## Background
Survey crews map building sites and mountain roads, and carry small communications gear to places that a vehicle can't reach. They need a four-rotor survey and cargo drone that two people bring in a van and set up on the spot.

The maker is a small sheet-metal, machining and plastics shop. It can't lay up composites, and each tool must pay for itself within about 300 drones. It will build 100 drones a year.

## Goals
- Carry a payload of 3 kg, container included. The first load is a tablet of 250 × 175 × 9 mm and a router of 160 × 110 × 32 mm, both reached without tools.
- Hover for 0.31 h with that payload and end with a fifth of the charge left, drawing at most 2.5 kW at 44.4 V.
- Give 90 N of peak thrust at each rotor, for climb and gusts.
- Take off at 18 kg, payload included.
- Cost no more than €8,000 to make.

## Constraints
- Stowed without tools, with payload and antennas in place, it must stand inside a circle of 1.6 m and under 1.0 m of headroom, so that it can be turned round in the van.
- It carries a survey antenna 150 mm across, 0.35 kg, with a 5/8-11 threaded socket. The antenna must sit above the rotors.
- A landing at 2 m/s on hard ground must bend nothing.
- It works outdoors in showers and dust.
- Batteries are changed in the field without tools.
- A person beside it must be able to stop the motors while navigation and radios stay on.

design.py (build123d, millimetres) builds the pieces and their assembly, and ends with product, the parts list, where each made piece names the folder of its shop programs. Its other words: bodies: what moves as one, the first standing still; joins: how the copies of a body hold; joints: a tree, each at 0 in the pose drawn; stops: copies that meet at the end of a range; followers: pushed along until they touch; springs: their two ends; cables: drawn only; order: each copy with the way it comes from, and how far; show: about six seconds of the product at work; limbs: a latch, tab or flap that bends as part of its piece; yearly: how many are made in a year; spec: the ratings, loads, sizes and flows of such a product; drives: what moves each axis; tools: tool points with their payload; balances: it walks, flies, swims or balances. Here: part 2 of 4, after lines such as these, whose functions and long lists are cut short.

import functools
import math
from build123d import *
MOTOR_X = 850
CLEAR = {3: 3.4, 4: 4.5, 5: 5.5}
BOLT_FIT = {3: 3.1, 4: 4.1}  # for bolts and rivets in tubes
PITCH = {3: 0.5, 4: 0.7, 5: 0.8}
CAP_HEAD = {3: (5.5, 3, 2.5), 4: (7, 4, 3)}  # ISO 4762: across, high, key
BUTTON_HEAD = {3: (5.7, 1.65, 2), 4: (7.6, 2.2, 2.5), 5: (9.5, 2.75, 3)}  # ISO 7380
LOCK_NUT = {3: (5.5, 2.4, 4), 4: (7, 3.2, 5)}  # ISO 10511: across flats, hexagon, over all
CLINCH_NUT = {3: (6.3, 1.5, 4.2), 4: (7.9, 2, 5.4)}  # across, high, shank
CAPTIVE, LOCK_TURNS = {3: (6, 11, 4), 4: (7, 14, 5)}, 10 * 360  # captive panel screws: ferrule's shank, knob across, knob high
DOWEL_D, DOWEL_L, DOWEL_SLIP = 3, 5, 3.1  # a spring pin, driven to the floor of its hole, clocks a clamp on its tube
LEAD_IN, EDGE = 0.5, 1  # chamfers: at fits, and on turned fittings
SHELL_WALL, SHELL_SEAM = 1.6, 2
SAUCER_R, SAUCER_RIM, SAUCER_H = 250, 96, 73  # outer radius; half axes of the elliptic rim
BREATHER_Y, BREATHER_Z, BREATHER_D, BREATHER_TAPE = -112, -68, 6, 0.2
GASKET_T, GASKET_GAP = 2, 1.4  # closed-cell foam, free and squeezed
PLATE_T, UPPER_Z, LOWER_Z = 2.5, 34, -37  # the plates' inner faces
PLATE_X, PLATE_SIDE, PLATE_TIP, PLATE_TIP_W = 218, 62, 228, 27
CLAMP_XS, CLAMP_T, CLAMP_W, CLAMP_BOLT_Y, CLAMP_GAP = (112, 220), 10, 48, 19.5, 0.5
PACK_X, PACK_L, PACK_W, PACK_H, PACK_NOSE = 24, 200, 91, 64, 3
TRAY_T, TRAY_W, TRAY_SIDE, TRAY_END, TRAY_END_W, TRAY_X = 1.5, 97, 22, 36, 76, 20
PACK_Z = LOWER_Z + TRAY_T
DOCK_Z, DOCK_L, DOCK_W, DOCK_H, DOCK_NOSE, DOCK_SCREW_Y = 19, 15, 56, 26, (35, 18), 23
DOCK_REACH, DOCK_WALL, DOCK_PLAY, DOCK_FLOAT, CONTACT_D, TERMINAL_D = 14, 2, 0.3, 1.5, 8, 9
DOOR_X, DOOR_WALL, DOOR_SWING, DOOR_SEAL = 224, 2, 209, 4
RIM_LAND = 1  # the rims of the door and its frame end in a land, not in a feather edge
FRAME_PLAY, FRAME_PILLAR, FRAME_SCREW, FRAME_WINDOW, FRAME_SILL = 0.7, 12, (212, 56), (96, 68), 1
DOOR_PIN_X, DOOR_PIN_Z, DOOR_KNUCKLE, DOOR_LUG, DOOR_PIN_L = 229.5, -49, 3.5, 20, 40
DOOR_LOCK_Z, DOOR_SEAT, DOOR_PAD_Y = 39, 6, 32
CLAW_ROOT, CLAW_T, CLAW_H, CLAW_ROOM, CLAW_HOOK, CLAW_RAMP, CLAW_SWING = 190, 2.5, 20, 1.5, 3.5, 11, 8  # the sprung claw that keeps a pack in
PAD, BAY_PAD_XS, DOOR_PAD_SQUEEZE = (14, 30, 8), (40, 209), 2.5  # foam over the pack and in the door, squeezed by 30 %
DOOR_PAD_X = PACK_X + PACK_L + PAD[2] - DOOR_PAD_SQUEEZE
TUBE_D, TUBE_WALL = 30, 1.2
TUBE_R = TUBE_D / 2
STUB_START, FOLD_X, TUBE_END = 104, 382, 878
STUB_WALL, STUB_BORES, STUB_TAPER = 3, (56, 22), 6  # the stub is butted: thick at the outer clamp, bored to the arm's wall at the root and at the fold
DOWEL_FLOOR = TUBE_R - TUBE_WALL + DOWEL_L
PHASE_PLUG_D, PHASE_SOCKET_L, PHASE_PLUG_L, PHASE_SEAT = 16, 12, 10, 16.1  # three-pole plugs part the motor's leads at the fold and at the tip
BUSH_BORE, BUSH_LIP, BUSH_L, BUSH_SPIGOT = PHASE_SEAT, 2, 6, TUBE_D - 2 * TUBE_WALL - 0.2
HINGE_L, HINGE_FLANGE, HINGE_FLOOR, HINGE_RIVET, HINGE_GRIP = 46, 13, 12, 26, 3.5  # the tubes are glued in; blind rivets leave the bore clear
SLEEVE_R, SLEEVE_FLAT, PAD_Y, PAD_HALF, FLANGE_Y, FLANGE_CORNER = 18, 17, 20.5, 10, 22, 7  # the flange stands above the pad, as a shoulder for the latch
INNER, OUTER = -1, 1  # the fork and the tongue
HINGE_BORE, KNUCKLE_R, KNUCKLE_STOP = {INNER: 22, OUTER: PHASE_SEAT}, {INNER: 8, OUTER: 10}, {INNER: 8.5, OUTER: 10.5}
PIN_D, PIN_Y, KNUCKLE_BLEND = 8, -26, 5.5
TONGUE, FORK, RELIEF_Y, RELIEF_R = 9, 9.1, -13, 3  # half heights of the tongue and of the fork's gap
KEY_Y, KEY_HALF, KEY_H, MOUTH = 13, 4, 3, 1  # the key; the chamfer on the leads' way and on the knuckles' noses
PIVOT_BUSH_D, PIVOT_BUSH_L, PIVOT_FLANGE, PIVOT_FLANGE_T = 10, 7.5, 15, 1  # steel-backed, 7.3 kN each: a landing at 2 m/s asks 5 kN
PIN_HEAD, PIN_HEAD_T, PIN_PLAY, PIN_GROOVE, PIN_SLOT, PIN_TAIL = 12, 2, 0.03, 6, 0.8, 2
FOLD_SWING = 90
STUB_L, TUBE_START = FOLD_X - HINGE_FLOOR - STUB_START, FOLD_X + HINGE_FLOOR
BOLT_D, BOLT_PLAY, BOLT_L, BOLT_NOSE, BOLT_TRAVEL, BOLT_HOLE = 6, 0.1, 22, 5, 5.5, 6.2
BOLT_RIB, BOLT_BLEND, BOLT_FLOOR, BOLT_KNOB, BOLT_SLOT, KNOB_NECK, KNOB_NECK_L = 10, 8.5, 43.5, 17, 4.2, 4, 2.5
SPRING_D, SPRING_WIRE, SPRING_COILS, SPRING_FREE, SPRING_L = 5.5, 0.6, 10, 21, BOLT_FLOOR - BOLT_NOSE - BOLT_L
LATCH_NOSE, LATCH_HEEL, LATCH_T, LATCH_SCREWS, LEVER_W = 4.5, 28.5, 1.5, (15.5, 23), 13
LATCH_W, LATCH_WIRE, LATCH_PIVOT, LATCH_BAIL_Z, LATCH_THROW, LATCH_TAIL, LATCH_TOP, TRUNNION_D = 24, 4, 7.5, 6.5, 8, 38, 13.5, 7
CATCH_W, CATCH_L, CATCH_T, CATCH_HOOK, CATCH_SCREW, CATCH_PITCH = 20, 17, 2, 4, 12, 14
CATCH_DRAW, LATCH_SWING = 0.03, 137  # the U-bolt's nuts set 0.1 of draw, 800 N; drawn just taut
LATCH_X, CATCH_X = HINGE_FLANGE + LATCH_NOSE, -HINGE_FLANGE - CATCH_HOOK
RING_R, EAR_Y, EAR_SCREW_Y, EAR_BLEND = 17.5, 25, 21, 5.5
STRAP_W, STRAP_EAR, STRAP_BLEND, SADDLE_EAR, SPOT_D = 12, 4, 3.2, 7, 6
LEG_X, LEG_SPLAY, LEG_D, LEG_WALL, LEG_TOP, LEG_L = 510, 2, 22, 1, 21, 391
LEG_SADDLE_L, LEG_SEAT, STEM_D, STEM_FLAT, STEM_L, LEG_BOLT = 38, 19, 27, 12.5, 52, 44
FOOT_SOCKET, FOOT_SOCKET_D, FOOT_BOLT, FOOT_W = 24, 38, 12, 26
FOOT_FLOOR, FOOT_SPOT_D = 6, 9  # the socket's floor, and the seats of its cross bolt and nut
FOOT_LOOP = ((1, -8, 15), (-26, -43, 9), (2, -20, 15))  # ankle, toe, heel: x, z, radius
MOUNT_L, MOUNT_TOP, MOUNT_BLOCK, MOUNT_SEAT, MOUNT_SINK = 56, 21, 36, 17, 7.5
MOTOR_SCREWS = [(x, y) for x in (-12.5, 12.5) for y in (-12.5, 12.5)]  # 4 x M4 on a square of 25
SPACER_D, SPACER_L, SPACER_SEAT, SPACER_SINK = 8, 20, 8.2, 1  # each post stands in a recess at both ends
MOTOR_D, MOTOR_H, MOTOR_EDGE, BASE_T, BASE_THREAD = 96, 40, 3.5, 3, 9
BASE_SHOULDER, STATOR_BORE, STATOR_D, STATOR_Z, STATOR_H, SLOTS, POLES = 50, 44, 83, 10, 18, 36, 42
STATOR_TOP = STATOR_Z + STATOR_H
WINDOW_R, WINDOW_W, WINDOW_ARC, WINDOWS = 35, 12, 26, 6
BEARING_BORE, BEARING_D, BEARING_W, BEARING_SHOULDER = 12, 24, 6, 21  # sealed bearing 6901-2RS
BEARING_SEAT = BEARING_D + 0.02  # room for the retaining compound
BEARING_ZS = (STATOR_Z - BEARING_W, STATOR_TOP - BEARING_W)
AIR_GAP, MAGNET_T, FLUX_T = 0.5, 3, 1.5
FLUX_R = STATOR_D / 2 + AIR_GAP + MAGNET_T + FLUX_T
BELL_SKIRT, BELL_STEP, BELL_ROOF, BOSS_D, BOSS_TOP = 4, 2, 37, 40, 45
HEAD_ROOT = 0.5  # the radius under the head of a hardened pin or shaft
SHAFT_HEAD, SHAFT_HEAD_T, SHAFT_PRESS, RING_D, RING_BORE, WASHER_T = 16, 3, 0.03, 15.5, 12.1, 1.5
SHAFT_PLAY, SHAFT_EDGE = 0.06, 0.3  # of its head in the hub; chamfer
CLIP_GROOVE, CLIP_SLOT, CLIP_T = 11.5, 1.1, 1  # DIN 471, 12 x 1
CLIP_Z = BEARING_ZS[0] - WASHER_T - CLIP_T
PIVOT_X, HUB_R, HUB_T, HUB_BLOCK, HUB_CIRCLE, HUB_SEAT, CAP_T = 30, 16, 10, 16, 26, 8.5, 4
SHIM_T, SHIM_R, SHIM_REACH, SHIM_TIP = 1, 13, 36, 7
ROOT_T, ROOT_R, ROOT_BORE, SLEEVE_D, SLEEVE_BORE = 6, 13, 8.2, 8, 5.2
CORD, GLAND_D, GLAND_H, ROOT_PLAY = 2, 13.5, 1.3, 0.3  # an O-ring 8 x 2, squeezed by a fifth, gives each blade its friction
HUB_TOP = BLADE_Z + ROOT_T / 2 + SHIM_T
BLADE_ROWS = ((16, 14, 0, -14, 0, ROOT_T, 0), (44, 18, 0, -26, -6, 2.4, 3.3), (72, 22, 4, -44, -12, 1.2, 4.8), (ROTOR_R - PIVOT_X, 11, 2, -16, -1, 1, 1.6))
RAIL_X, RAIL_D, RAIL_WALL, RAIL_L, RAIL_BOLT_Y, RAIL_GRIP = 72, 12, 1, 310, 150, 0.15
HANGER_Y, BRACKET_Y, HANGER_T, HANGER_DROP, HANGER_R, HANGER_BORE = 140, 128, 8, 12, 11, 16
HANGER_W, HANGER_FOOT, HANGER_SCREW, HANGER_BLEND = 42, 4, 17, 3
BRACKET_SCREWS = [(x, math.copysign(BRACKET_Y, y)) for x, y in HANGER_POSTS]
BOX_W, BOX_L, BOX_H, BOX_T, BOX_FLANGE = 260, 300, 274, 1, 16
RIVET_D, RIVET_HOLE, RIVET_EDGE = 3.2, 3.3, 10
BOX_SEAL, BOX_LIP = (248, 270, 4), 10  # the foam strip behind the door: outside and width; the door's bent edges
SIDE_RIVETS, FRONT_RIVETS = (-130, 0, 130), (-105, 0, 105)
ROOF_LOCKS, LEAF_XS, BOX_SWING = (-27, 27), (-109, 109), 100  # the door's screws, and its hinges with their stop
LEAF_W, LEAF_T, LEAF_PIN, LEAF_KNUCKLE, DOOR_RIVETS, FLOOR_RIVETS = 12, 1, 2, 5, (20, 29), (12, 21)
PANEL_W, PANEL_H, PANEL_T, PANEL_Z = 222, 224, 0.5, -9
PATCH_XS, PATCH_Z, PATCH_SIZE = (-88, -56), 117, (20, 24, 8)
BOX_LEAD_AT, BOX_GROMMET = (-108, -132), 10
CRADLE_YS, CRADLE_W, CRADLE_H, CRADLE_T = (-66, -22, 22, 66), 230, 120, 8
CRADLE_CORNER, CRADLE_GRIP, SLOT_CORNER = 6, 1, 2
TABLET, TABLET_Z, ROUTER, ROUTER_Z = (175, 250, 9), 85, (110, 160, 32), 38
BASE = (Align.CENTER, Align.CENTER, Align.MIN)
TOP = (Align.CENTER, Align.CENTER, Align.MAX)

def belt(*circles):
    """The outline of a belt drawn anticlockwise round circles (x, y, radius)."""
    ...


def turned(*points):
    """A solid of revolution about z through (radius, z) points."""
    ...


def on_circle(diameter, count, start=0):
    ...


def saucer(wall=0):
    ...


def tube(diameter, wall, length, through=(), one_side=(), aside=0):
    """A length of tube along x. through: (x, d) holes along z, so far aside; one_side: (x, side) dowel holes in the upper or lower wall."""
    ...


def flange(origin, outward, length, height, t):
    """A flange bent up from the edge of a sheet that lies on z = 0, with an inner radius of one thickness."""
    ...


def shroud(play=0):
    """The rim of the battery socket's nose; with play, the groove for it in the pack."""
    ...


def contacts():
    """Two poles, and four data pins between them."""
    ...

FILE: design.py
def make_battery():
    """Its live contacts lie sunk in the case."""
    end = Plane.YZ.shift_origin((0, 0, DOCK_Z - TRAY_T))
    with BuildPart() as pack:
        Box(PACK_L, PACK_W, PACK_H, align=(Align.MIN, Align.CENTER, Align.MIN))
        fillet(pack.edges().filter_by(Axis.X), 5)
        chamfer(pack.faces().sort_by(Axis.X)[0].edges(), PACK_NOSE)
        extrude(end * shroud(DOCK_PLAY), amount=DOCK_REACH, mode=Mode.SUBTRACT)
        chamfer(pack.faces().group_by(Axis.X)[0].sort_by(SortBy.AREA)[-1].inner_wires()[0].edges(), DOCK_FLOAT)
        extrude(end * contacts(), amount=DOCK_REACH - 2, mode=Mode.SUBTRACT)
        with BuildSketch(Plane.XY.offset(PACK_H / 2)):  # the handle
            with Locations((PACK_L, 0)):
                RectangleRounded(32, 46, 6)
                RectangleRounded(25, 38, 3, mode=Mode.SUBTRACT)
        extrude(amount=5, both=True)
    return pack.part


DOOR_PIN = Location((DOOR_PIN_X, 0, DOOR_PIN_Z), (90, 0, 0))
DOOR_LOCK = Plane.YZ.offset(DOOR_X).shift_origin((DOOR_X, 0, DOOR_LOCK_Z))


CLAW_Y = PACK_W / 2 + CLAW_ROOM
CLAW_END = DOOR_X + 2 + CLAW_RAMP


def claw_plan():
    """A leaf on a bracket from the pillar. The pack pushes its ramp aside, and it snaps back behind the pack; a thumb frees it."""
    back, tip, catch = CLAW_Y + CLAW_T, PACK_W / 2 - CLAW_HOOK, PACK_X + PACK_L + 0.5
    pillar, stay = FRAME_SCREW[0], FRAME_SCREW[1] - 1
    with BuildSketch() as sketch:
        Polygon((CLAW_ROOT - 6, CLAW_Y + CLAW_T), (CLAW_ROOT - 3, CLAW_Y), (catch, CLAW_Y), (catch, tip), (CLAW_END - CLAW_RAMP, tip), (CLAW_END, back - 1.5), (CLAW_END, back), (CLAW_ROOT, back),
                (CLAW_ROOT, stay), (pillar, stay), (pillar, stay + 6), (CLAW_ROOT - 6, stay + 6), align=None)
        fillet([v for v in sketch.vertices() if abs(v.X - CLAW_ROOT) < 0.1], 2)
    return sketch.sketch


def bay_outline(x, wall=0):
    """The saucer's section at x, seen along the bay."""
    plane = Plane.YZ.offset(x)
    return plane.to_local_coords(section(saucer(wall), plane, mode=Mode.PRIVATE))


def make_door_frame():
    """Backs the shells' edges, guides and catches the battery, and carries the door."""
    with BuildPart() as frame:
        extrude(Plane.YZ.offset(PLATE_X) * bay_outline(PLATE_X + RIM_LAND, SHELL_WALL + FRAME_PLAY), amount=DOOR_X - PLATE_X, dir=(1, 0, 0))
        add(saucer(SHELL_WALL + FRAME_PLAY), mode=Mode.INTERSECT)
        with BuildSketch(Plane.YZ.offset(PLATE_X)):
            with Locations((0, PACK_Z - FRAME_SILL)):
                RectangleRounded(*FRAME_WINDOW, 5, align=(Align.CENTER, Align.MIN))
        extrude(amount=DOOR_X - PLATE_X, mode=Mode.SUBTRACT)
        chamfer(frame.faces().filter_by(Plane.YZ).sort_by(Axis.X)[-1].inner_wires()[0].edges(), EDGE)
        with BuildSketch(Plane.YZ.offset(PLATE_X)):
            with Locations((-78, 0), (78, 0)):
                Ellipse(12, 20)
        extrude(amount=DOOR_X - PLATE_X, mode=Mode.SUBTRACT)
        for side in (-1, 1):
            x, y = FRAME_SCREW[0], side * FRAME_SCREW[1]
            with Locations((x, y, LOWER_Z)):
                Box(FRAME_PILLAR, FRAME_PILLAR - 2, UPPER_Z - LOWER_Z, align=BASE)
                Cylinder(2, 8, align=BASE, mode=Mode.SUBTRACT)  # for M3 heat-set inserts
            with Locations((x, y, UPPER_Z)):
                Hole(2, 8)
        with Locations((DOOR_X, FRAME_SCREW[1] - 1, 0)):  # the room that the claw bends into
            Box(2 * FRAME_PILLAR, FRAME_PILLAR, CLAW_H + 2, align=(Align.MAX, Align.MAX, Align.CENTER), mode=Mode.SUBTRACT)
        extrude(claw_plan(), amount=CLAW_H / 2, both=True)
        with BuildSketch(Plane.XZ):  # the hinge lug
            add(belt((DOOR_PIN_X, DOOR_PIN_Z, DOOR_KNUCKLE), (DOOR_X, DOOR_PIN_Z + 8, 3)))
        extrude(amount=DOOR_LUG / 2 - 0.4, both=True)
        with Locations(DOOR_PIN):
            Hole(DOWEL_SLIP / 2)
        with Locations(DOOR_LOCK):
            Hole(2.5, DOOR_X - PLATE_X)  # for an M4 heat-set insert
    return frame.part


def make_door_gasket():
    """A horseshoe on the frame and the shells' edges; it is open at the hinge, where water drains."""
    outside, inside = bay_outline(DOOR_X), bay_outline(DOOR_X, DOOR_SEAL)
    with BuildPart() as gasket:
        with BuildSketch():
            add(outside)
            add(inside, mode=Mode.SUBTRACT)
            Rectangle(DOOR_PIN_L + 4, SAUCER_H, align=(Align.CENTER, Align.MAX), mode=Mode.SUBTRACT)
        extrude(amount=GASKET_T)
    return gasket.part


def make_battery_door():
    rim = DOOR_X + GASKET_GAP
    with BuildPart() as fittings:
        with BuildSketch(Plane.YZ.offset(DOOR_PAD_X)):  # posts for the pads that keep the battery home
            with Locations((-DOOR_PAD_Y, 0), (DOOR_PAD_Y, 0)):
                Circle(6)
        extrude(amount=SAUCER_R - DOOR_X)
        with Locations((DOOR_PAD_X, -DOOR_PAD_Y, 0), (DOOR_PAD_X, DOOR_PAD_Y, 0)):
            Box(DOOR_WALL, *PAD[:2], align=(Align.MIN, Align.CENTER, Align.CENTER))
        with BuildSketch(DOOR_LOCK):
            Circle(11)
        extrude(amount=SAUCER_R - DOOR_X)
        add(saucer(DOOR_WALL / 2), mode=Mode.INTERSECT)
    with BuildPart() as door:
        add(saucer())
        add(saucer(DOOR_WALL), mode=Mode.SUBTRACT)
        add(fittings.part)
        extrude(Plane.YZ.offset(rim) * bay_outline(rim + RIM_LAND), amount=SAUCER_R - DOOR_X, dir=(1, 0, 0), mode=Mode.INTERSECT)
        with BuildSketch(Plane.XZ):  # the knuckles
            add(belt((DOOR_PIN_X, DOOR_PIN_Z, DOOR_KNUCKLE), (DOOR_PIN_X + 1, DOOR_PIN_Z + 6.5, 3)))
        extrude(amount=DOOR_PIN_L / 2, both=True)
        with Locations(DOOR_PIN):
            Cylinder(10, DOOR_LUG, mode=Mode.SUBTRACT)
            Cylinder(DOWEL_D / 2 + 0.15, 2 * DOOR_PIN_L, mode=Mode.SUBTRACT)
        with Locations(DOOR_LOCK.offset(DOOR_SEAT)):
            Cylinder(9, SAUCER_R - DOOR_X, align=BASE, mode=Mode.SUBTRACT)
            Hole(CAPTIVE[4][0] / 2, DOOR_SEAT)
        with BuildSketch(DOOR_LOCK):  # the boss that seats on the frame and sets the gasket's squeeze
            Circle(5.5)
            Circle(CAPTIVE[4][0] / 2, mode=Mode.SUBTRACT)
        extrude(amount=2 * GASKET_GAP)
    return door.part


# ---------------------------------------------------------------- arms and folding hinges
STUB_RIVET, ARM_RIVET = FOLD_X - HINGE_RIVET - STUB_START, HINGE_RIVET - HINGE_FLOOR
STUB_DOWELS = [(x - STUB_START, -1) for x in CLAMP_XS[:1]]
STUB_ENDS = [[(end, TUBE_R - TUBE_WALL), (end + inward * deep, TUBE_R - TUBE_WALL), (end + inward * (deep + STUB_TAPER), TUBE_R - STUB_WALL)]  # x and radius of each bore
             for end, inward, deep in zip((0, STUB_L), (1, -1), STUB_BORES)]
ARM_DOWELS = [(LEG_X - TUBE_START, -1), (MOTOR_X - TUBE_START, 1)]
HINGE_SEAT = TUBE_R + 0.05  # leaves room for the glue


def make_stub():
    with BuildPart() as stub:
        add(tube(TUBE_D, STUB_WALL, STUB_L, [(STUB_RIVET, BOLT_FIT[4])], STUB_DOWELS))
        with BuildSketch():
            Polygon((0, 0), (STUB_L, 0), *STUB_ENDS[1], *STUB_ENDS[0][::-1], align=None)
        revolve(axis=Axis.X, mode=Mode.SUBTRACT)
    return stub.part


def make_arm_tube():
    return tube(TUBE_D, TUBE_WALL, TUBE_END - TUBE_START, [(ARM_RIVET, BOLT_FIT[4])], ARM_DOWELS)


def make_tube_bush():
    """Guards the leads from the stub's edge, and holds their socket in the arm's tip."""
    spigot, bore = BUSH_SPIGOT / 2, BUSH_BORE / 2
    with BuildPart() as bush:
        add(turned((bore, -BUSH_L), (spigot - LEAD_IN, -BUSH_L), (spigot, 2 * LEAD_IN - BUSH_L), (spigot, 0), (TUBE_R, 0), (TUBE_R, BUSH_LIP), (bore + EDGE, BUSH_LIP), (bore, BUSH_LIP - EDGE)))
    return bush.part


def make_phase_plug():
    """The socket, above z = 0, with the plug in it."""
    with BuildPart() as plug:
        Cylinder(PHASE_PLUG_D / 2, PHASE_SOCKET_L, align=BASE)
        Cylinder(PHASE_PLUG_D / 2 - 1, PHASE_PLUG_L, align=TOP)
        chamfer(plug.edges().group_by(Axis.Z)[0] + plug.edges().group_by(Axis.Z)[-1], LEAD_IN)
    return plug.part


def sleeve_section(side):
    """A hinge half's sleeve with the pad for the latch, seen along the tube; the fork's has a rib for the bolt."""
    with BuildSketch() as sketch:
        add(belt((0, 0, SLEEVE_R), (PAD_Y - 2, 2 - PAD_HALF, 2), (PAD_Y - 2, PAD_HALF - 2, 2)))
        Rectangle(4 * SLEEVE_R, 2 * SLEEVE_FLAT, mode=Mode.INTERSECT)
        if side == INNER:
            with Locations((PIN_Y / 2, 0)):
                SlotCenterToCenter(-PIN_Y, BOLT_RIB)
            fillet([v for v in sketch.vertices() if PIN_Y + 1 < v.X < -TUBE_R], BOLT_BLEND)
    return sketch.sketch


def flange_section(side):
    with BuildSketch() as sketch:
        with Locations((FLANGE_Y, 0)):
            Rectangle(FLANGE_Y - PIN_Y + KNUCKLE_STOP[side], 2 * SLEEVE_FLAT, align=(Align.MAX, Align.CENTER))
        fillet(sketch.vertices().group_by(Axis.X)[-1], FLANGE_CORNER)
    return sketch.sketch


def hinge_plan(side):
    """A hinge half from above: the knuckle, and the flank that stops the fold."""
    knuckle, stop = KNUCKLE_R[side], KNUCKLE_STOP[side]
    heel = stop - 3
    with BuildSketch() as sketch:
        with Locations((0, PIN_Y)):
            Rectangle(HINGE_L, FLANGE_Y - PIN_Y, align=Align.MIN)
        with Locations((heel, PIN_Y)):
            Rectangle(HINGE_L - heel, stop, align=(Align.MIN, Align.MAX))
        add(belt((0, PIN_Y, knuckle), (heel, PIN_Y - stop + heel, heel)))
        fillet(sketch.vertices().sort_by_distance((0, PIN_Y + knuckle))[0], KNUCKLE_BLEND)
        if side == INNER:
            mirror(about=Plane.YZ, mode=Mode.REPLACE)
    return sketch.sketch


def relief_section(side):
    """The room for the other half's knuckles, seen along the tube."""
    wide, high = 3 * KNUCKLE_STOP[OUTER], 2 * FORK
    with BuildSketch() as sketch:
        with Locations(*[(RELIEF_Y - wide / 2, z) for z in ((0,) if side == INNER else (-TONGUE - high / 2, TONGUE + high / 2))]):
            RectangleRounded(wide, high, RELIEF_R)
    return sketch.sketch


def hinge_half(side, screws):
    knuckle, bore = KNUCKLE_R[side], HINGE_BORE[side] / 2
    with BuildPart() as half:
        with BuildSketch(Plane.YZ):
            add(sleeve_section(side))
        extrude(amount=side * HINGE_L)
        with BuildSketch(Plane.YZ):
            add(flange_section(side))
        extrude(amount=HINGE_FLANGE, both=True)
        extrude(hinge_plan(side), amount=SLEEVE_FLAT, both=True, mode=Mode.INTERSECT)
        with BuildSketch(Plane.YZ.offset(side * KNUCKLE_STOP[-side])):
            add(relief_section(side))
        extrude(amount=-side * 2 * HINGE_FLANGE, mode=Mode.SUBTRACT)
        with Locations((-side * knuckle / 2, PIN_Y + 1.5 * knuckle, 0)):  # squares the knuckle's root
            Box(knuckle, knuckle, 2 * SLEEVE_FLAT, mode=Mode.SUBTRACT)
        nose, edge = -side * knuckle, FORK if side == INNER else TONGUE
        with BuildSketch(Plane.XZ.offset(-PIN_Y)):  # the bevels that lead the tongue into the fork
            with Locations((nose, -edge), (nose, edge)):
                RegularPolygon(MOUTH, 4)
        extrude(amount=knuckle, both=True, mode=Mode.SUBTRACT)
        with Locations(Location((side * HINGE_L, 0, 0), (0, side * 90, 0))):
            CounterBoreHole(bore, HINGE_SEAT, HINGE_L - HINGE_FLOOR)
            Cone(HINGE_SEAT, HINGE_SEAT + LEAD_IN, LEAD_IN, align=TOP, mode=Mode.SUBTRACT)
        with Locations(Rot(0, -side * 90, 0)):
            Cone(bore, bore + MOUTH, MOUTH, align=TOP, mode=Mode.SUBTRACT)
        pivot, top = (PIVOT_BUSH_D / 2, SLEEVE_FLAT) if side == INNER else (PIN_D / 2, TONGUE)
        with Locations((0, PIN_Y, top), Location((0, PIN_Y, -top), (180, 0, 0))):
            CounterSinkHole(pivot, pivot + LEAD_IN, top, 90)
        with Locations((side * HINGE_RIVET, 0, 0)):
            Hole(BOLT_FIT[4] / 2)
        with Locations(*[Location((x, PAD_Y, z), (-90, 0, 0)) for x, z in screws]):
            Hole(1.5, PAD_Y / 2)  # M3
    return half.part


CATCH_HOLES = [(CATCH_X - CATCH_SCREW, z) for z in (-CATCH_PITCH / 2, CATCH_PITCH / 2)]
LATCH_HOLES = [(LATCH_X + x, 0) for x in LATCH_SCREWS]
KNOB_X = -BOLT_NOSE - BOLT_KNOB


def knob_slot():
    """Its ends stop the bolt both ways."""
    with BuildSketch() as sketch:
        with Locations((KNOB_X - BOLT_TRAVEL / 2, 0)):
            SlotOverall(BOLT_TRAVEL + KNOB_NECK, BOLT_SLOT)
    return sketch.sketch


def make_inner_hinge():
    with BuildPart() as hinge:
        add(hinge_half(INNER, CATCH_HOLES))
        with Locations((0, PAD_Y, 0)):  # the groove for the key
            Box(2 * KEY_H + 0.6, PAD_Y + 2, 2 * KEY_HALF + 0.1, mode=Mode.SUBTRACT)
        with Locations(Location((0, PIN_Y, 0), (0, 90, 0))):
            Hole(BOLT_D / 2, BOLT_FLOOR)
        extrude(Plane.XZ.offset(-PIN_Y) * knob_slot(), amount=BOLT_RIB, mode=Mode.SUBTRACT)
    return hinge.part


def make_outer_hinge():
    with BuildPart() as hinge:
        add(hinge_half(OUTER, LATCH_HOLES))
        with Locations((0, KEY_Y, 0)):  # the key takes shear and twist off the latch
            Box(KEY_H, FLANGE_Y - KEY_Y, 2 * KEY_HALF, align=(Align.MAX, Align.MIN, Align.CENTER))
        chamfer(hinge.edges().filter_by(Axis.Y).filter_by(lambda edge: edge.center().Y > KEY_Y).group_by(Axis.X)[0], LEAD_IN)
        with Locations(*[Pos(0, PIN_Y) * Rot(0, 0, angle) * Rot(0, 90, 0) for angle in (0, FOLD_SWING)]):  # for the bolt: spread, folded
            Cylinder(BOLT_HOLE / 2, HINGE_FLANGE, align=TOP, mode=Mode.SUBTRACT)
    return hinge.part


def make_lock_bolt():
    """Its nose lies on z = 0."""
    radius = (BOLT_D - BOLT_PLAY) / 2
    with BuildPart() as bolt:
        add(turned((0, 0), (radius - LEAD_IN, 0), (radius, LEAD_IN), (radius, BOLT_L), (0, BOLT_L)))
        with Locations(Location((0, 0, BOLT_KNOB), (90, 0, 0))):
            Hole(1.5)  # M3
    return bolt.part


def make_lock_spring():
    return ring(SPRING_D, SPRING_D - 2 * SPRING_WIRE, SPRING_L)


PIN_TOP = SLEEVE_FLAT + PIVOT_FLANGE_T
PIN_GRIP = 2 * PIN_TOP + 0.1


def make_hinge_pin():
    shank, groove, end = (PIN_D - PIN_PLAY) / 2, -PIN_GRIP - PIN_SLOT, -PIN_GRIP - PIN_SLOT - PIN_TAIL
    with BuildPart() as pin:
        add(turned((0, end), (shank - LEAD_IN, end), (shank, end + LEAD_IN), (shank, groove), (PIN_GROOVE / 2, groove), (PIN_GROOVE / 2, -PIN_GRIP), (shank, -PIN_GRIP),
                   (shank, 0), (PIN_HEAD / 2, 0), (PIN_HEAD / 2, PIN_HEAD_T), (0, PIN_HEAD_T)))
        fillet(pin.edges().filter_by(GeomType.CIRCLE).filter_by_position(Axis.Z, 0, 0).sort_by(SortBy.RADIUS)[0], HEAD_ROOT)
    return pin.part


def make_pivot_bush():
    with BuildPart() as bush:
        Cylinder(PIVOT_FLANGE / 2, PIVOT_FLANGE_T, align=BASE)
        Cylinder(PIVOT_BUSH_D / 2, PIVOT_BUSH_L - PIVOT_FLANGE_T, align=TOP)
        Hole(PIN_D / 2)
        fillet(bush.edges().filter_by(GeomType.CIRCLE).group_by(Axis.Z)[-1].sort_by(SortBy.RADIUS)[0], 0.9 * PIVOT_FLANGE_T)
    return bush.part


def make_latch_base():
    """The pivot stands over the origin and the hook lies along +x."""
    wide, ear = LEVER_W - 2 * LATCH_T - 0.3, LATCH_NOSE - 0.3
    with BuildPart() as base:
        with Locations((LATCH_NOSE, 0, 0)):
            Box(LATCH_NOSE + LATCH_HEEL, wide, LATCH_T, align=(Align.MAX, Align.CENTER, Align.MIN))
        with BuildSketch(Plane.XZ):  # two ears carry the pivot
            with Locations((0, LATCH_PIVOT)):
                Circle(ear)
                Rectangle(2 * ear, LATCH_PIVOT, align=(Align.CENTER, Align.MAX))
        extrude(amount=wide / 2, both=True)
        with Locations((0, 0, LATCH_T)):
            Box(3 * ear, wide - 2 * LATCH_T, 2 * LATCH_TOP, align=BASE, mode=Mode.SUBTRACT)
        with Locations((-LATCH_HEEL, 0, 0)):  # the shut lever lies on this tongue
            Box(LATCH_T, wide, LATCH_TOP - LATCH_T, align=(Align.MIN, Align.CENTER, Align.MIN))
        with Locations(*[(-x, 0, LATCH_T) for x in LATCH_SCREWS]):
            Hole(CLEAR[3] / 2)
        with Locations(Location((0, 0, LATCH_PIVOT), (90, 0, 0))):
            Cylinder(LATCH_WIRE / 2, LEVER_W + 1.4)  # the rivet
            with Locations((0, 0, LEVER_W / 2 + 0.4), (0, 0, -LEVER_W / 2 - 0.4)):
                Cylinder(LATCH_WIRE / 2 + 0.8, 0.6)
    return base.part


def make_latch_lever():
    top, under, tail = LATCH_TOP, LATCH_TOP - LATCH_T, -LATCH_TAIL
    with BuildPart() as lever:
        with BuildSketch(Plane.XZ):  # the flanges, deep at the pivots
            add(belt((0, LATCH_PIVOT, top - LATCH_PIVOT), (0.8 * tail, under, LATCH_T), (-LATCH_THROW, LATCH_BAIL_Z, TRUNNION_D / 2 + LATCH_T)))
        extrude(amount=LEVER_W / 2, both=True)
        with Locations((0, 0, under)):
            Box(4 * LATCH_TAIL, LEVER_W - 2 * LATCH_T, 2 * top, align=TOP, mode=Mode.SUBTRACT)
        with Locations((-LATCH_T, 0, top)):  # the web's end stops the opened lever on the ears
            Box(top, LEVER_W - 2 * LATCH_T, top, align=(Align.MIN, Align.CENTER, Align.CENTER), mode=Mode.SUBTRACT)
        with BuildSketch(Plane.XZ):  # the finger tab
            Polygon((0.8 * tail, top), (0.88 * tail, top), (tail, top + 2), (tail, under + 2), (0.88 * tail, under), (0.8 * tail, under), align=None)
        extrude(amount=LEVER_W / 2, both=True)
        for x, z, d in ((0, LATCH_PIVOT, LATCH_WIRE), (-LATCH_THROW, LATCH_BAIL_Z, TRUNNION_D)):
            with Locations(Location((x, 0, z), (90, 0, 0))):
                Hole(d / 2 + 0.05)
        with Locations(*[(-x, 0, top) for x in LATCH_SCREWS]):
            Hole(3.1)  # the screws go in through the lever
    return lever.part


def make_latch_bail():
    """A threaded U-bolt, locked in the lever's trunnion between nuts that set the draw."""
    y, back, front = LATCH_W / 2, -LATCH_THROW - 7.5, LATCH_X - CATCH_X - CATCH_DRAW + LATCH_WIRE / 2
    flats, hexagon, _ = LOCK_NUT[LATCH_WIRE]
    with BuildPart() as bail:
        with BuildLine():
            path = FilletPolyline((back, -y, LATCH_BAIL_Z), (front, -y, LATCH_BAIL_Z), (front, y, LATCH_BAIL_Z), (back, y, LATCH_BAIL_Z), radius=LATCH_WIRE)
        with BuildSketch(Plane((back, -y, LATCH_BAIL_Z), x_dir=(0, 1, 0), z_dir=(1, 0, 0))):
            Circle(LATCH_WIRE / 2)
        sweep(path=path)
        with Locations(Location((-LATCH_THROW, 0, LATCH_BAIL_Z), (90, 0, 0))):
            Cylinder(TRUNNION_D / 2, LATCH_W + flats + 1)
        for side in (-1, 1):
            with BuildSketch(Plane.YZ.offset(side * (TRUNNION_D / 2 - 0.7) - LATCH_THROW)):
                with Locations((-y, LATCH_BAIL_Z), (y, LATCH_BAIL_Z)):
                    RegularPolygon(flats / 2, 6, major_radius=False, rotation=30)
            extrude(amount=side * hexagon)
    return bail.part


def make_catch_plate():
    """The bail bears on x = 0."""
    throat, top = LATCH_WIRE / 2 + 0.1, LATCH_BAIL_Z + LATCH_WIRE
    with BuildPart() as plate:
        with Locations((-CATCH_HOOK, 0, 0)):
            Box(CATCH_HOOK + CATCH_L, CATCH_W, CATCH_T, align=(Align.MIN, Align.CENTER, Align.MIN))
        fillet(plate.edges().filter_by(Axis.Z).group_by(Axis.X)[-1], 2)
        with BuildSketch(Plane.XZ) as hook:
            with Locations((-CATCH_HOOK, 0)):
                Rectangle(CATCH_HOOK + throat, top, align=Align.MIN)
            fillet(hook.vertices().sort_by_distance((-CATCH_HOOK, top))[0], CATCH_HOOK)
            with Locations((throat, (CATCH_T + LATCH_BAIL_Z + throat + 0.5) / 2)):
                SlotOverall(LATCH_BAIL_Z + throat + 0.5 - CATCH_T, 2 * throat, rotation=90, mode=Mode.SUBTRACT)
        extrude(amount=LATCH_W / 2 - LATCH_WIRE, both=True)
        with Locations((CATCH_SCREW, -CATCH_PITCH / 2, CATCH_T), (CATCH_SCREW, CATCH_PITCH / 2, CATCH_T)):
            Hole(CLEAR[3] / 2)
    return plate.part


def half_ring(ear, blend, block=None):
    """The section of a strap or saddle above the tube: a half ring with two ears, and a block (width, height) on it."""
    with BuildSketch() as sketch:
        Circle(RING_R)
        Rectangle(2 * EAR_Y, 2 * ear)
        if block:
            Rectangle(*block, align=(Align.CENTER, Align.MIN))
        with Locations((0, CLAMP_GAP)):
            Rectangle(4 * EAR_Y, 4 * EAR_Y, align=(Align.CENTER, Align.MAX), mode=Mode.SUBTRACT)
        fillet([v for v in sketch.vertices() if abs(v.X) < EAR_Y - 1 and CLAMP_GAP + 1 < v.Y < (block[1] - 1 if block else RING_R)], blend)
        Circle(TUBE_R, mode=Mode.SUBTRACT)
    return sketch.sketch


def ear_holes(length):
    return [(sx * (length - STRAP_W) / 2, sy * EAR_SCREW_Y) for sx in (-1, 1) for sy in (-1, 1)]


def make_strap():
    with BuildPart() as strap:
        with BuildSketch(Plane.YZ):
            add(half_ring(STRAP_EAR, STRAP_BLEND))
        extrude(amount=STRAP_W / 2, both=True)
        with Locations((0, -EAR_SCREW_Y, RING_R), (0, EAR_SCREW_Y, RING_R)):
            CounterBoreHole(CLEAR[3] / 2, SPOT_D / 2, RING_R - STRAP_EAR)
    return strap.part


def make_collar_clamp():
    """With a strap it grips the stub and keeps the horn's collar home."""
    with BuildPart() as clamp:
        with BuildSketch(Plane.YZ):
            add(half_ring(SADDLE_EAR, EAR_BLEND))
        extrude(amount=STRAP_W / 2, both=True)
        with Locations((0, -EAR_SCREW_Y), (0, EAR_SCREW_Y)):
            Hole(1.5)  # M3
    return clamp.part


# ---------------------------------------------------------------- legs
def leg_saddle_section():
    with BuildSketch() as sketch:
        Polygon((-EAR_Y, CLAMP_GAP), (EAR_Y, CLAMP_GAP), (EAR_Y, SADDLE_EAR), (RING_R, SADDLE_EAR), (STEM_D / 2 + 1, LEG_SEAT - 2), (STEM_D / 2 + 1, STEM_L + 2),
                (-STEM_D / 2 - 1, STEM_L + 2), (-STEM_D / 2 - 1, LEG_SEAT - 2), (-RING_R, SADDLE_EAR), (-EAR_Y, SADDLE_EAR), align=None)
        fillet([v for v in sketch.vertices() if abs(v.X) < EAR_Y - 1 and v.Y < LEG_SEAT], EAR_BLEND)
        Circle(TUBE_R, mode=Mode.SUBTRACT)
    return sketch.sketch


def stem_section():
    with BuildSketch() as sketch:
        Circle(STEM_D / 2)
        Rectangle(2 * STEM_FLAT, 2 * STEM_D, mode=Mode.INTERSECT)
    return sketch.sketch


STEM = Plane.XY.rotated((0, LEG_SPLAY, 0))  # the saddle is built with its stem upward
LEG_SEAT_R = LEG_D / 2 + 0.05


def make_leg_saddle():
    with BuildPart() as saddle:
        with BuildSketch(Plane.YZ):
            add(leg_saddle_section())
        extrude(amount=LEG_SADDLE_L / 2, both=True)
        split(bisect_by=STEM.offset(LEG_SEAT), keep=Keep.BOTTOM)
        with BuildSketch(STEM.offset(LEG_SEAT)):
            add(stem_section())
        extrude(amount=STEM_L - LEG_SEAT)
        with Locations(STEM.offset(STEM_L)):
            Hole(LEG_SEAT_R, STEM_L - LEG_TOP)
            Cone(LEG_SEAT_R, LEG_SEAT_R + LEAD_IN, LEAD_IN, align=TOP, mode=Mode.SUBTRACT)
        with Locations(STEM.offset(LEG_BOLT).location * Rot(0, 90, 0)):
            Hole(BOLT_FIT[3] / 2)
        with Locations(*ear_holes(LEG_SADDLE_L)):
            Hole(1.5)  # M3
        Cylinder(DOWEL_D / 2, DOWEL_FLOOR, align=BASE, mode=Mode.SUBTRACT)
    return saddle.part


LEG_BOLTS = (LEG_BOLT - LEG_TOP, LEG_L - FOOT_BOLT)


def make_leg():
    return tube(LEG_D, LEG_WALL, LEG_L, [(x, BOLT_FIT[3]) for x in LEG_BOLTS])


def make_foot():
    """A solid wedge that points inward; the leg's end stands on z = 0."""
    with BuildPart() as foot:
        with BuildSketch(Plane.XZ):
            add(belt(*FOOT_LOOP))
        extrude(amount=FOOT_W / 2, both=True)
        fillet(foot.edges().filter_by(Axis.Y, reverse=True), 2)
        with Locations((0, 0, FOOT_SOCKET)):
            Cylinder(FOOT_SOCKET_D / 2, FOOT_SOCKET + FOOT_FLOOR, align=TOP)
            Hole(LEG_D / 2 + 0.1, FOOT_SOCKET)
            Cone(LEG_D / 2 + 0.1, LEG_D / 2 + 0.1 + LEAD_IN, LEAD_IN, align=TOP, mode=Mode.SUBTRACT)
        with Locations(*[Location((side * FOOT_SOCKET_D / 2, 0, FOOT_BOLT), (0, side * 90, 0)) for side in (-1, 1)]):
            CounterBoreHole(3.2 / 2, FOOT_SPOT_D / 2, FOOT_SOCKET_D / 2 - STEM_FLAT)
    return foot.part


# ---------------------------------------------------------------- motors
def make_motor_mount():
    with BuildPart() as mount:
        with BuildSketch(Plane.YZ):
            add(half_ring(SADDLE_EAR, EAR_BLEND))
        extrude(amount=MOUNT_L / 2, both=True)
        with BuildSketch(Plane.YZ):
            add(half_ring(SADDLE_EAR, EAR_BLEND, (MOUNT_BLOCK, MOUNT_TOP)))
        extrude(amount=MOUNT_BLOCK / 2, both=True)
        with Locations(*[(x, y, MOUNT_TOP) for x, y in MOTOR_SCREWS]):
            CounterBoreHole(CLEAR[4] / 2, SPACER_SEAT / 2, SPACER_SINK)
        with Locations(*MOTOR_SCREWS):
            Cylinder(MOUNT_SINK / 2, MOUNT_SEAT, align=BASE, mode=Mode.SUBTRACT)
        with Locations(*ear_holes(MOUNT_L)):
            Hole(1.5)  # M3
        Cylinder(DOWEL_D / 2, DOWEL_FLOOR, align=BASE, mode=Mode.SUBTRACT)
    return mount.part


def window():
    """One of the kidney-shaped vents in the motor's base and bell."""
    with BuildSketch() as sketch:
        with BuildLine(mode=Mode.PRIVATE):
            path = CenterArc((0, 0), WINDOW_R, -WINDOW_ARC / 2, WINDOW_ARC)
        SlotArc(path, WINDOW_W)
    return sketch.sketch


def make_motor_base():
    seat, shoulder, column = BEARING_SEAT / 2, BEARING_SHOULDER / 2, STATOR_BORE / 2
    with BuildPart() as base:
        add(turned((seat + LEAD_IN, 0), (MOTOR_D / 2, 0), (MOTOR_D / 2, BASE_T), (BASE_SHOULDER / 2, BASE_T), (BASE_SHOULDER / 2, STATOR_Z), (column, STATOR_Z),
                   (column, STATOR_TOP - LEAD_IN), (column - LEAD_IN, STATOR_TOP), (seat + LEAD_IN, STATOR_TOP), (seat, STATOR_TOP - LEAD_IN), (seat, BEARING_ZS[1]),
                   (shoulder, BEARING_ZS[1]), (shoulder, STATOR_Z), (seat, STATOR_Z), (seat, LEAD_IN)))
        with BuildSketch():
            with PolarLocations(0, WINDOWS):
                add(window())
        extrude(amount=BASE_T, mode=Mode.SUBTRACT)
        with Locations(*MOTOR_SCREWS):
            Cylinder(2, BASE_THREAD, align=BASE, mode=Mode.SUBTRACT)  # M4
            Cylinder(SPACER_SEAT / 2, SPACER_SINK, align=BASE, mode=Mode.SUBTRACT)
    return base.part


TOOTH_W, YOKE_R, SHOE_R = 2.6, 28.5, 40.3


def make_stator():
    with BuildPart() as stator:
        with BuildSketch():
            Circle(STATOR_D / 2)
            Circle(SHOE_R, mode=Mode.SUBTRACT)
            with PolarLocations(SHOE_R, SLOTS, 180 / SLOTS):
                Rectangle(4, 1.6, mode=Mode.SUBTRACT)
            with PolarLocations((YOKE_R + SHOE_R) / 2, SLOTS):
                Rectangle(SHOE_R - YOKE_R + 1, TOOTH_W)
            Circle(YOKE_R)
            Circle(STATOR_BORE / 2 + 0.02, mode=Mode.SUBTRACT)
        extrude(amount=STATOR_H)
    return stator.part


def make_winding():
    wide, head = 4.8, 4
    with BuildPart() as coil:
        with BuildSketch(Plane.YZ.offset(YOKE_R + 1)):
            with Locations((0, STATOR_H / 2)):
                SlotOverall(STATOR_H + 2 * head, wide, rotation=90)
                Rectangle(TOOTH_W, STATOR_H, mode=Mode.SUBTRACT)
        extrude(amount=SHOE_R - YOKE_R - 1.5)
    with BuildPart() as winding:
        add(turned((YOKE_R - 1.5, -3), (YOKE_R + 2, -3), (YOKE_R + 2, -1), (YOKE_R - 1.5, -1)))  # the links from coil to coil
        with PolarLocations(0, SLOTS):
            add(coil.part)
    return winding.part

def make_magnet_ring():
    with BuildPart() as ring:
        add(turned((FLUX_R - FLUX_T, -1), (FLUX_R - 0.02, -1), (FLUX_R - 0.02, STATOR_H + 1), (FLUX_R - FLUX_T, STATOR_H + 1)))
        with PolarLocations(STATOR_D / 2 + AIR_GAP, POLES):
            Box(MAGNET_T + 0.2, 5.2, STATOR_H, align=(Align.MIN, Align.CENTER, Align.MIN))
    return ring.part


HUB_SCREWS = on_circle(HUB_CIRCLE, 4, 45)  # 4 x M4 on a circle of 26


def make_bell():
    outer, step = MOTOR_D / 2, STATOR_TOP + 1
    with BuildPart() as bell:
        add(turned((FLUX_R + LEAD_IN, BELL_SKIRT), (outer, BELL_SKIRT), (outer, MOTOR_H - MOTOR_EDGE), (outer - MOTOR_EDGE, MOTOR_H), (BOSS_D / 2, MOTOR_H), (BOSS_D / 2, BOSS_TOP),
                   (BEARING_BORE / 2 + LEAD_IN, BOSS_TOP), (BEARING_BORE / 2, BOSS_TOP - LEAD_IN), (BEARING_BORE / 2, BELL_ROOF),
                   (FLUX_R - BELL_STEP, BELL_ROOF), (FLUX_R - BELL_STEP, step), (FLUX_R, step), (FLUX_R, BELL_SKIRT + LEAD_IN)))
        with BuildSketch(Plane.XY.offset(BELL_ROOF)):
            with PolarLocations(0, WINDOWS):
                add(window())
        extrude(amount=MOTOR_H - BELL_ROOF, mode=Mode.SUBTRACT)
        with Locations(*[(x, y, BOSS_TOP) for x, y in HUB_SCREWS]):
            Hole(2, BOSS_TOP - BELL_ROOF)  # M4
    return bell.part


def make_motor_shaft():
    journal, seat, head = BEARING_BORE / 2, (BEARING_BORE + SHAFT_PRESS) / 2, (SHAFT_HEAD - SHAFT_PLAY) / 2
    groove = CLIP_Z + CLIP_T - CLIP_SLOT
    with BuildPart() as shaft:
        add(turned((0, 0), (journal - SHAFT_EDGE, 0), (journal, SHAFT_EDGE), (journal, groove), (CLIP_GROOVE / 2, groove), (CLIP_GROOVE / 2, groove + CLIP_SLOT), (journal, groove + CLIP_SLOT),
                   (journal, BELL_ROOF), (seat, BELL_ROOF), (seat, BOSS_TOP), (head, BOSS_TOP), (head, BOSS_TOP + SHAFT_HEAD_T), (0, BOSS_TOP + SHAFT_HEAD_T)))
        fillet(shaft.edges().filter_by(GeomType.CIRCLE).filter_by_position(Axis.Z, BOSS_TOP, BOSS_TOP).sort_by(SortBy.RADIUS)[0], HEAD_ROOT)
    return shaft.part


def ring(outside, bore, length):
    with BuildPart() as part:
        Cylinder(outside / 2, length, align=BASE)
        Hole(bore / 2)
    return part.part


def make_shaft_spacer():
    return ring(RING_D, RING_BORE, BELL_ROOF - STATOR_TOP)


def make_shaft_washer():
    return ring(RING_D, RING_BORE, WASHER_T)


def make_bearing_inner():
    return ring(15.8, BEARING_BORE, BEARING_W)


def make_bearing_outer():
    return ring(BEARING_D, 16.4, BEARING_W)


def make_circlip():
    inner, lug, gap = CLIP_GROOVE / 2, 3.3, 3.3
    with BuildPart() as clip:
        with BuildSketch():
            with Locations((0, 0.36)):
                Circle(inner + 1.44)
            with Locations((-gap, -0.6 * inner), (gap, -0.6 * inner)):
                Rectangle(lug, inner + lug, align=(Align.CENTER, Align.MAX))
            Circle(inner + lug, mode=Mode.INTERSECT)
            Circle(inner, mode=Mode.SUBTRACT)
            Rectangle(gap, inner + 2 * lug, align=(Align.CENTER, Align.MAX), mode=Mode.SUBTRACT)
            with Locations((-gap, -6.5), (gap, -6.5)):
                Circle(0.85, mode=Mode.SUBTRACT)
        extrude(amount=CLIP_T)
    return clip.part


# ---------------------------------------------------------------- folding propellers
PIVOTS = [(PIVOT_X, 0), (-PIVOT_X, 0)]


def hub_plan():
    with BuildSketch() as sketch:
        SlotCenterToCenter(2 * PIVOT_X, 2 * HUB_R)
    return sketch.sketch


def make_hub():
    with BuildPart() as hub:
        extrude(hub_plan(), amount=HUB_T)
        Box(2 * HUB_BLOCK, 2 * HUB_R, HUB_TOP, align=BASE)  # stops the blades when they are folded
        with Locations(*[(x, y, HUB_TOP) for x, y in HUB_SCREWS]):
            CounterBoreHole(CLEAR[4] / 2, MOUNT_SINK / 2, HUB_TOP - HUB_SEAT)
        with Locations(*[(x, y, HUB_T) for x, y in PIVOTS]):
            CounterBoreHole(2.5, GLAND_D / 2, GLAND_H)  # M5
        Hole(SHAFT_HEAD / 2)  # centres on the shaft's head
    return hub.part


def make_hub_cap():
    with BuildPart() as cap:
        with BuildSketch():
            add(hub_plan())
            SlotOverall(40, 12, mode=Mode.SUBTRACT)
            with Locations(*PIVOTS):
                Circle(CLEAR[5] / 2, mode=Mode.SUBTRACT)
        extrude(amount=CAP_T)
    return cap.part


def make_blade_sleeve():
    return ring(SLEEVE_D, SLEEVE_BORE, HUB_TOP - HUB_T + GLAND_H)


def make_friction_ring():
    with BuildPart() as part:
        Torus((SLEEVE_D + CORD) / 2, CORD / 2)
    return part.part


def make_blade_washer():
    return ring(2 * SHIM_R, ROOT_BORE, SHIM_T)


def make_blade_shim():
    """The upper washer; its heel lies against the hub's block and its tongue shields the blade's neck."""
    heel = PIVOT_X - HUB_BLOCK - 0.2
    with BuildPart() as shim:
        with BuildSketch():
            add(belt((3 - heel, 3 - SHIM_R, 3), (SHIM_REACH, 0, SHIM_TIP), (3 - heel, SHIM_R - 3, 3)))
            Circle(ROOT_BORE / 2, mode=Mode.SUBTRACT)
        extrude(amount=SHIM_T)
    return shim.part


def aerofoil(row, sense):
    """A flat-bottomed section with blunt edges; its crown lies a third of the chord behind the leading edge."""
    x, lead_y, lead_z, trail_y, trail_z, edge, crown = row
    lead, trail, half = Vector(x, sense * lead_y, lead_z), Vector(x, sense * trail_y, trail_z), Vector(0, 0, edge / 2)
    back = [lead + (trail - lead) * along + half + Vector(0, 0, crown * rise) for along, rise in ((0, 0), (0.03, 0.8), (0.25, 1.35), (0.6, 0.85), (1, 0))]
    return Face(Wire([Edge.make_bezier(*back), Edge.make_line(trail + half, trail - half), Edge.make_line(trail - half, lead - half), Edge.make_line(lead - half, lead + half)]))


def make_blade(sense):
    """Blades are weighed and paired to 0.1 g, and each rotor is trimmed on a balancer with tape under its lighter blade."""
    neck, wide = BLADE_ROWS[0][:2]
    reach = math.atan2(wide, neck) + math.acos(ROOT_R / math.hypot(neck, wide))
    x, y = ROOT_R * math.cos(reach), ROOT_R * math.sin(reach)
    with BuildPart() as blade:
        with BuildSketch():
            with BuildLine():
                Polyline((x, -y), (neck, -wide), (neck, wide), (x, y))
                ThreePointArc((x, y), (-ROOT_R, 0), (x, -y))
            make_face()
            Circle(ROOT_BORE / 2, mode=Mode.SUBTRACT)
        extrude(amount=ROOT_T / 2, both=True)
        loft([aerofoil(row, sense) for row in BLADE_ROWS], ruled=True)
    return blade.part


def make_blade_ccw():
    return make_blade(1)


def make_blade_cw():
    return make_blade(-1)


# ---------------------------------------------------------------- rails and cargo box
def hanger_section():
    """The foot lies on y = 0 and the rail runs HANGER_DROP above it."""
    with BuildSketch() as sketch:
        Rectangle(HANGER_W, HANGER_FOOT, align=(Align.CENTER, Align.MIN))
        Rectangle(2 * HANGER_R, HANGER_DROP, align=(Align.CENTER, Align.MIN))
        with Locations((0, HANGER_DROP)):
            Circle(HANGER_R)
            Circle(HANGER_BORE / 2, mode=Mode.SUBTRACT)
        fillet([v for v in sketch.vertices() if abs(v.Y - HANGER_FOOT) < 0.1 and 1 < abs(v.X) < HANGER_SCREW], HANGER_BLEND)
    return sketch.sketch


def make_hanger():
    with BuildPart() as hanger:
        extrude(hanger_section(), amount=HANGER_T / 2, both=True)
        with Locations(*[Location((x, 0, 0), (90, 0, 0)) for x in (-HANGER_SCREW, HANGER_SCREW)]):
            Hole(CLEAR[3] / 2)
    return hanger.part


RAIL_BOLTS = (RAIL_L / 2 - RAIL_BOLT_Y, RAIL_L / 2 + RAIL_BOLT_Y)


def make_rail():
    return tube(RAIL_D, RAIL_WALL, RAIL_L, [(x, BOLT_FIT[3]) for x in RAIL_BOLTS])


# The pans lie inside the sides, and both inside the front and the door; each sheet's outer face lies on z = 0.
PAN_X, PAN_Y = BOX_W / 2 - BOX_T, BOX_L / 2 - BOX_T
PAN_FLAT_X, PAN_FLAT_Y = PAN_X - 2 * BOX_T, PAN_Y - 2 * BOX_T
PAN_NOTCH = 2
SIDE_FLANGE_L = BOX_H - 2 * BOX_FLANGE - 4
RIVET_Z = BOX_H / 2 - RIVET_EDGE
FLOOR_HOLES = [(x, BOX_L / 2 + GASKET_GAP - y) for x in LEAF_XS for y in FLOOR_RIVETS]
DOOR_HOLES = [(x, z - BOX_H / 2) for x in LEAF_XS for z in DOOR_RIVETS]


def pan_holes(roof):
    """The holes in a pan's flanges: (outward way, place along the flange, diameter). The roof is turned over about y."""
    sides = [((sx, 0), y, RIVET_HOLE) for sx in (-1, 1) for y in SIDE_RIVETS]
    return sides + [((0, -1), x, RIVET_HOLE) for x in FRONT_RIVETS] + [((0, 1), x, CLINCH_NUT[3][2]) for x in ROOF_LOCKS if roof]


def pan_floor(roof):
    with BuildSketch() as sketch:
        Rectangle(2 * PAN_FLAT_X, 2 * PAN_FLAT_Y)
        if roof:
            with Locations(*BRACKET_SCREWS):
                Circle(CLINCH_NUT[3][2] / 2, mode=Mode.SUBTRACT)
            with Locations((-BOX_LEAD_AT[0], BOX_LEAD_AT[1])):
                Circle(BOX_GROMMET / 2, mode=Mode.SUBTRACT)
        else:
            with Locations(*FLOOR_HOLES):
                Circle(RIVET_HOLE / 2, mode=Mode.SUBTRACT)
    return sketch.sketch


def box_pan(roof):
    with BuildPart() as pan:
        extrude(pan_floor(roof), amount=BOX_T)
        for side in (-1, 1):
            add(flange((side * PAN_FLAT_X, 0, 0), (side, 0, 0), 2 * (PAN_FLAT_Y - PAN_NOTCH), BOX_FLANGE, BOX_T))
            add(flange((0, side * PAN_FLAT_Y, 0), (0, side, 0), 2 * (PAN_FLAT_X - PAN_NOTCH), BOX_FLANGE, BOX_T))
        for (x, y), along, diameter in pan_holes(roof):
            with Locations(Plane((x * PAN_X if x else along, y * PAN_Y if y else along, RIVET_EDGE), z_dir=(x, y, 0))):
                Hole(diameter / 2, 2 * BOX_T)
    return pan.part


def make_box_roof():
    return box_pan(True)


def make_box_floor():
    return box_pan(False)


def side_wall():
    """x runs upward and y along the box."""
    with BuildSketch() as sketch:
        Rectangle(BOX_H, 2 * PAN_FLAT_Y)
        with Locations(*[(x, y) for x in (-RIVET_Z, RIVET_Z) for y in SIDE_RIVETS]):
            Circle(RIVET_HOLE / 2, mode=Mode.SUBTRACT)
    return sketch.sketch


def make_box_side():
    with BuildPart() as side:
        extrude(side_wall(), amount=BOX_T)
        for way in (-1, 1):
            add(flange((0, way * PAN_FLAT_Y, 0), (0, way, 0), SIDE_FLANGE_L, BOX_FLANGE, BOX_T))
        with Locations(Plane((0, -PAN_Y, RIVET_EDGE), z_dir=(0, -1, 0))):
            Hole(RIVET_HOLE / 2, 2 * BOX_T)
    return side.part


FRONT_HOLES = [(x, z) for x in FRONT_RIVETS for z in (-RIVET_Z, RIVET_Z)] + [(sx * (BOX_W / 2 - RIVET_EDGE), 0) for sx in (-1, 1)]
LOCK_HOLES = [(x, RIVET_Z) for x in ROOF_LOCKS]


def flat_panel(width, height, thickness, *holes):
    """holes: (diameter, places)."""
    with BuildPart() as panel:
        with BuildSketch():
            RectangleRounded(width, height, 2)
            for diameter, places in holes:
                with Locations(*places):
                    Circle(diameter / 2, mode=Mode.SUBTRACT)
        extrude(amount=thickness)
    return panel.part


def make_box_front():
    return flat_panel(BOX_W, BOX_H, BOX_T, (RIVET_HOLE, FRONT_HOLES))


def make_box_door():
    """Its edges are bent outward; a flat sheet would bow off the strip."""
    half_x, half_y = BOX_W / 2 - 2 * BOX_T, BOX_H / 2 - 2 * BOX_T
    with BuildPart() as door:
        add(flat_panel(2 * half_x, 2 * half_y, BOX_T, (RIVET_HOLE, DOOR_HOLES), (CAPTIVE[3][0], LOCK_HOLES)))
        for side in (-1, 1):
            add(flange((side * half_x, 0, 0), (side, 0, 0), 2 * half_y - 4 * PAN_NOTCH, BOX_LIP, BOX_T))
        add(flange((0, half_y, 0), (0, 1, 0), 2 * half_x - 4 * PAN_NOTCH, BOX_LIP, BOX_T))
        add(flange((0, -half_y, 0), (0, -1, 0), 2 * (LEAF_XS[1] - LEAF_W), BOX_LIP, BOX_T))  # between the hinges
    return door.part


def make_box_strip():
    width, height, band = BOX_SEAL
    with BuildPart() as strip:
        with BuildSketch():
            Rectangle(width, height)
            Rectangle(width - 2 * band, height - 2 * band, mode=Mode.SUBTRACT)
        extrude(amount=GASKET_T)
    return strip.part


def leaf(rivets, knuckle):
    """A leaf of the door's hinge. The box's edge runs along x; the leaf lies on z = 0 and points along +y. knuckle: the widths that it spans."""
    with BuildPart() as part:
        with BuildSketch() as plan:
            with Locations((0, 0.6)):
                Rectangle(LEAF_W, rivets[-1] + LEAF_W / 3, align=(Align.CENTER, Align.MIN))
            fillet(plan.vertices().group_by(Axis.Y)[-1], LEAF_W / 3)
            with Locations(*[(0, y) for y in rivets]):
                Circle(RIVET_HOLE / 2, mode=Mode.SUBTRACT)
        extrude(amount=LEAF_T)
        for start, end in knuckle:
            with BuildSketch(Plane.YZ.offset(start)):
                with Locations((-LEAF_PIN, LEAF_PIN)):
                    Circle(LEAF_KNUCKLE / 2)
                with Locations((-LEAF_PIN, 0)):
                    Rectangle(2 * LEAF_PIN, LEAF_T, align=Align.MIN)
            extrude(amount=end - start)
    return part.part


LEAF_AXIS = Location((0, -LEAF_PIN, LEAF_PIN), (0, 90, 0))


def make_floor_leaf():
    with BuildPart() as part:
        add(leaf(FLOOR_RIVETS, ((-LEAF_W / 2, -LEAF_W / 4), (LEAF_W / 4, LEAF_W / 2))))
        with Locations(LEAF_AXIS):
            Cylinder(LEAF_PIN / 2, LEAF_W)
    return part.part


def make_door_leaf():
    """Its tail meets the other leaf and holds the opened door off the ground."""
    half, swing = LEAF_W / 4 - 0.1, math.radians(BOX_SWING)
    back = (-LEAF_KNUCKLE * math.cos(swing) - (LEAF_PIN - LEAF_T)) / math.sin(swing)
    with BuildPart() as part:
        add(leaf(DOOR_RIVETS, ((-half, half),)))
        with Locations((0, -LEAF_PIN, LEAF_PIN + back)):
            Box(2 * half, LEAF_KNUCKLE, 2 * LEAF_T, align=(Align.CENTER, Align.MAX, Align.MIN))
        with Locations(LEAF_AXIS):
            Hole(LEAF_PIN / 2 + 0.05)
    return part.part


def make_sign_panel():
    return flat_panel(PANEL_W, PANEL_H, PANEL_T)


def make_cradle():
    with BuildPart() as cradle:
        with BuildSketch():
            RectangleRounded(CRADLE_W, CRADLE_H, CRADLE_CORNER, align=(Align.CENTER, Align.MIN))
            for size, z in ((TABLET, TABLET_Z), (ROUTER, ROUTER_Z)):
                with Locations((0, z)):
                    RectangleRounded(size[0] - CRADLE_GRIP, size[2] - CRADLE_GRIP, SLOT_CORNER, mode=Mode.SUBTRACT)
        extrude(amount=CRADLE_T / 2, both=True)
    return cradle.part


def make_case(size, radius):
    """The rounded case of a bought unit, about its middle."""
    with BuildPart() as case:
        Box(*size)
        fillet(case.edges(), radius)
    return case.part


def make_patch_holder():
    width, height, depth = PATCH_SIZE
    with BuildPart() as holder:
        Box(width + 2, height + 2, depth - 2, align=BASE)
        fillet(holder.edges().filter_by(Axis.Z), 3)
        with Locations(Location((0, height / 2, 3), (-90, 0, 0))):
            Cylinder(2.5, 10, align=BASE)
    return holder.part


def make_patch():
    width, height, depth = PATCH_SIZE
    with BuildPart() as patch:
        with Locations((0, 0, depth)):
            Box(width - 3, height - 7, 2, align=TOP)
        fillet(patch.edges().filter_by(Axis.Z), 2)
    return patch.part


def make_plug(size):
    with BuildPart() as plug:
        Box(*size, align=BASE)
        fillet(plug.edges().filter_by(Axis.Y).group_by(Axis.Z)[-1], 2)
    return plug.part


def make_breather():
    with BuildPart() as plug:
        Cylinder(4.5, 11, align=BASE)
        fillet(plug.edges().group_by(Axis.Z)[-1], 1.5)
        Cylinder(BREATHER_D / 2 - 0.1, 5, align=TOP)
    return plug.part


# ---------------------------------------------------------------- standard parts
def screw(head, d, length, key, height):
    with BuildPart() as part:
        add(head)
        Cylinder(d / 2, length, align=TOP)
        chamfer(part.edges().group_by(Axis.Z)[0], 0.12 * d)
        with BuildSketch(Plane.XY.offset(height)):
            RegularPolygon(key / 2, 6, major_radius=False)
        extrude(amount=-0.55 * height, mode=Mode.SUBTRACT)
    return part.part


@functools.cache
def make_cap_screw(d, length):
    across, high, key = CAP_HEAD[d]
    return screw(turned((0, 0), (across / 2, 0), (across / 2, 0.9 * high), (0.45 * across, high), (0, high)), d, length, key, high)


@functools.cache
def make_button_screw(d, length):
    across, high, key = BUTTON_HEAD[d]
    with BuildPart() as head:
        with BuildSketch(Plane.XZ):
            with BuildLine():
                Polyline((0.22 * across, high), (0, high), (0, 0), (across / 2, 0), (across / 2, 0.15 * high))
                RadiusArc((0.22 * across, high), (across / 2, 0.15 * high), 0.55 * across)
            make_face()
        revolve(axis=Axis.Z)
    return screw(head.part, d, length, key, high)


def make_tapping_screw():
    with BuildPart() as part:
        add(turned((0, -13), (0.3, -13), (1.45, -10.7), (1.45, 0), (2.75, 0), (2.75, 1.4), (1.8, 2.4), (0, 2.4)))
        with Locations((0, 0, 2.4)):
            Box(3, 0.7, 2, mode=Mode.SUBTRACT)
            Box(0.7, 3, 2, mode=Mode.SUBTRACT)
    return part.part


def knurled(across, high):
    with BuildPart() as part:
        Cylinder(across / 2, high, align=TOP)
        with Locations((0, 0, -high / 2)), PolarLocations(across / 2, 24):
            Box(0.6, 0.6, high, rotation=(0, 0, 45), mode=Mode.SUBTRACT)
    return part.part


def make_thumb_screw(d, length, across, disc, high):
    with BuildPart() as part:
        with Locations((0, 0, high)):
            add(knurled(across, disc))
        Cylinder(d, high, align=BASE)
        Cylinder(d / 2, length, align=TOP)
    return part.part


def make_lock_knob():
    """Its shoulder is tightened on the bolt and runs in the fork's slot."""
    with BuildPart() as knob:
        with Locations((0, 0, KNOB_NECK_L + 7)):
            add(knurled(12, 7))
        Cylinder(KNOB_NECK / 2, KNOB_NECK_L, align=BASE)
        Cylinder(1.5, 5, align=TOP)
    return knob.part


def lock_travel(d):
    return LOCK_TURNS / 360 * PITCH[d]


def make_ferrule(d, panel):
    """Clinched into a panel; its foot lies on z = 0, and its lip keeps the undone screw."""
    shank, bore, neck, lip = CAPTIVE[d][0] / 2, d / 2 + 0.1, 3 * d / 8 + 0.1, lock_travel(d)
    return turned((bore, 0), (shank, 0), (shank, panel), (shank + 1.5, panel), (shank + 1.5, lip + 2), (neck, lip + 2), (neck, lip), (bore, lip))


def make_captive_screw(d):
    _, across, high = CAPTIVE[d]
    with BuildPart() as part:
        with Locations((0, 0, lock_travel(d) + 2 + high)):
            add(knurled(across, high))
        Cylinder(3 * d / 8, lock_travel(d) + 2, align=BASE)
        Cylinder(d / 2, lock_travel(d) - 1, align=TOP)
    return part.part
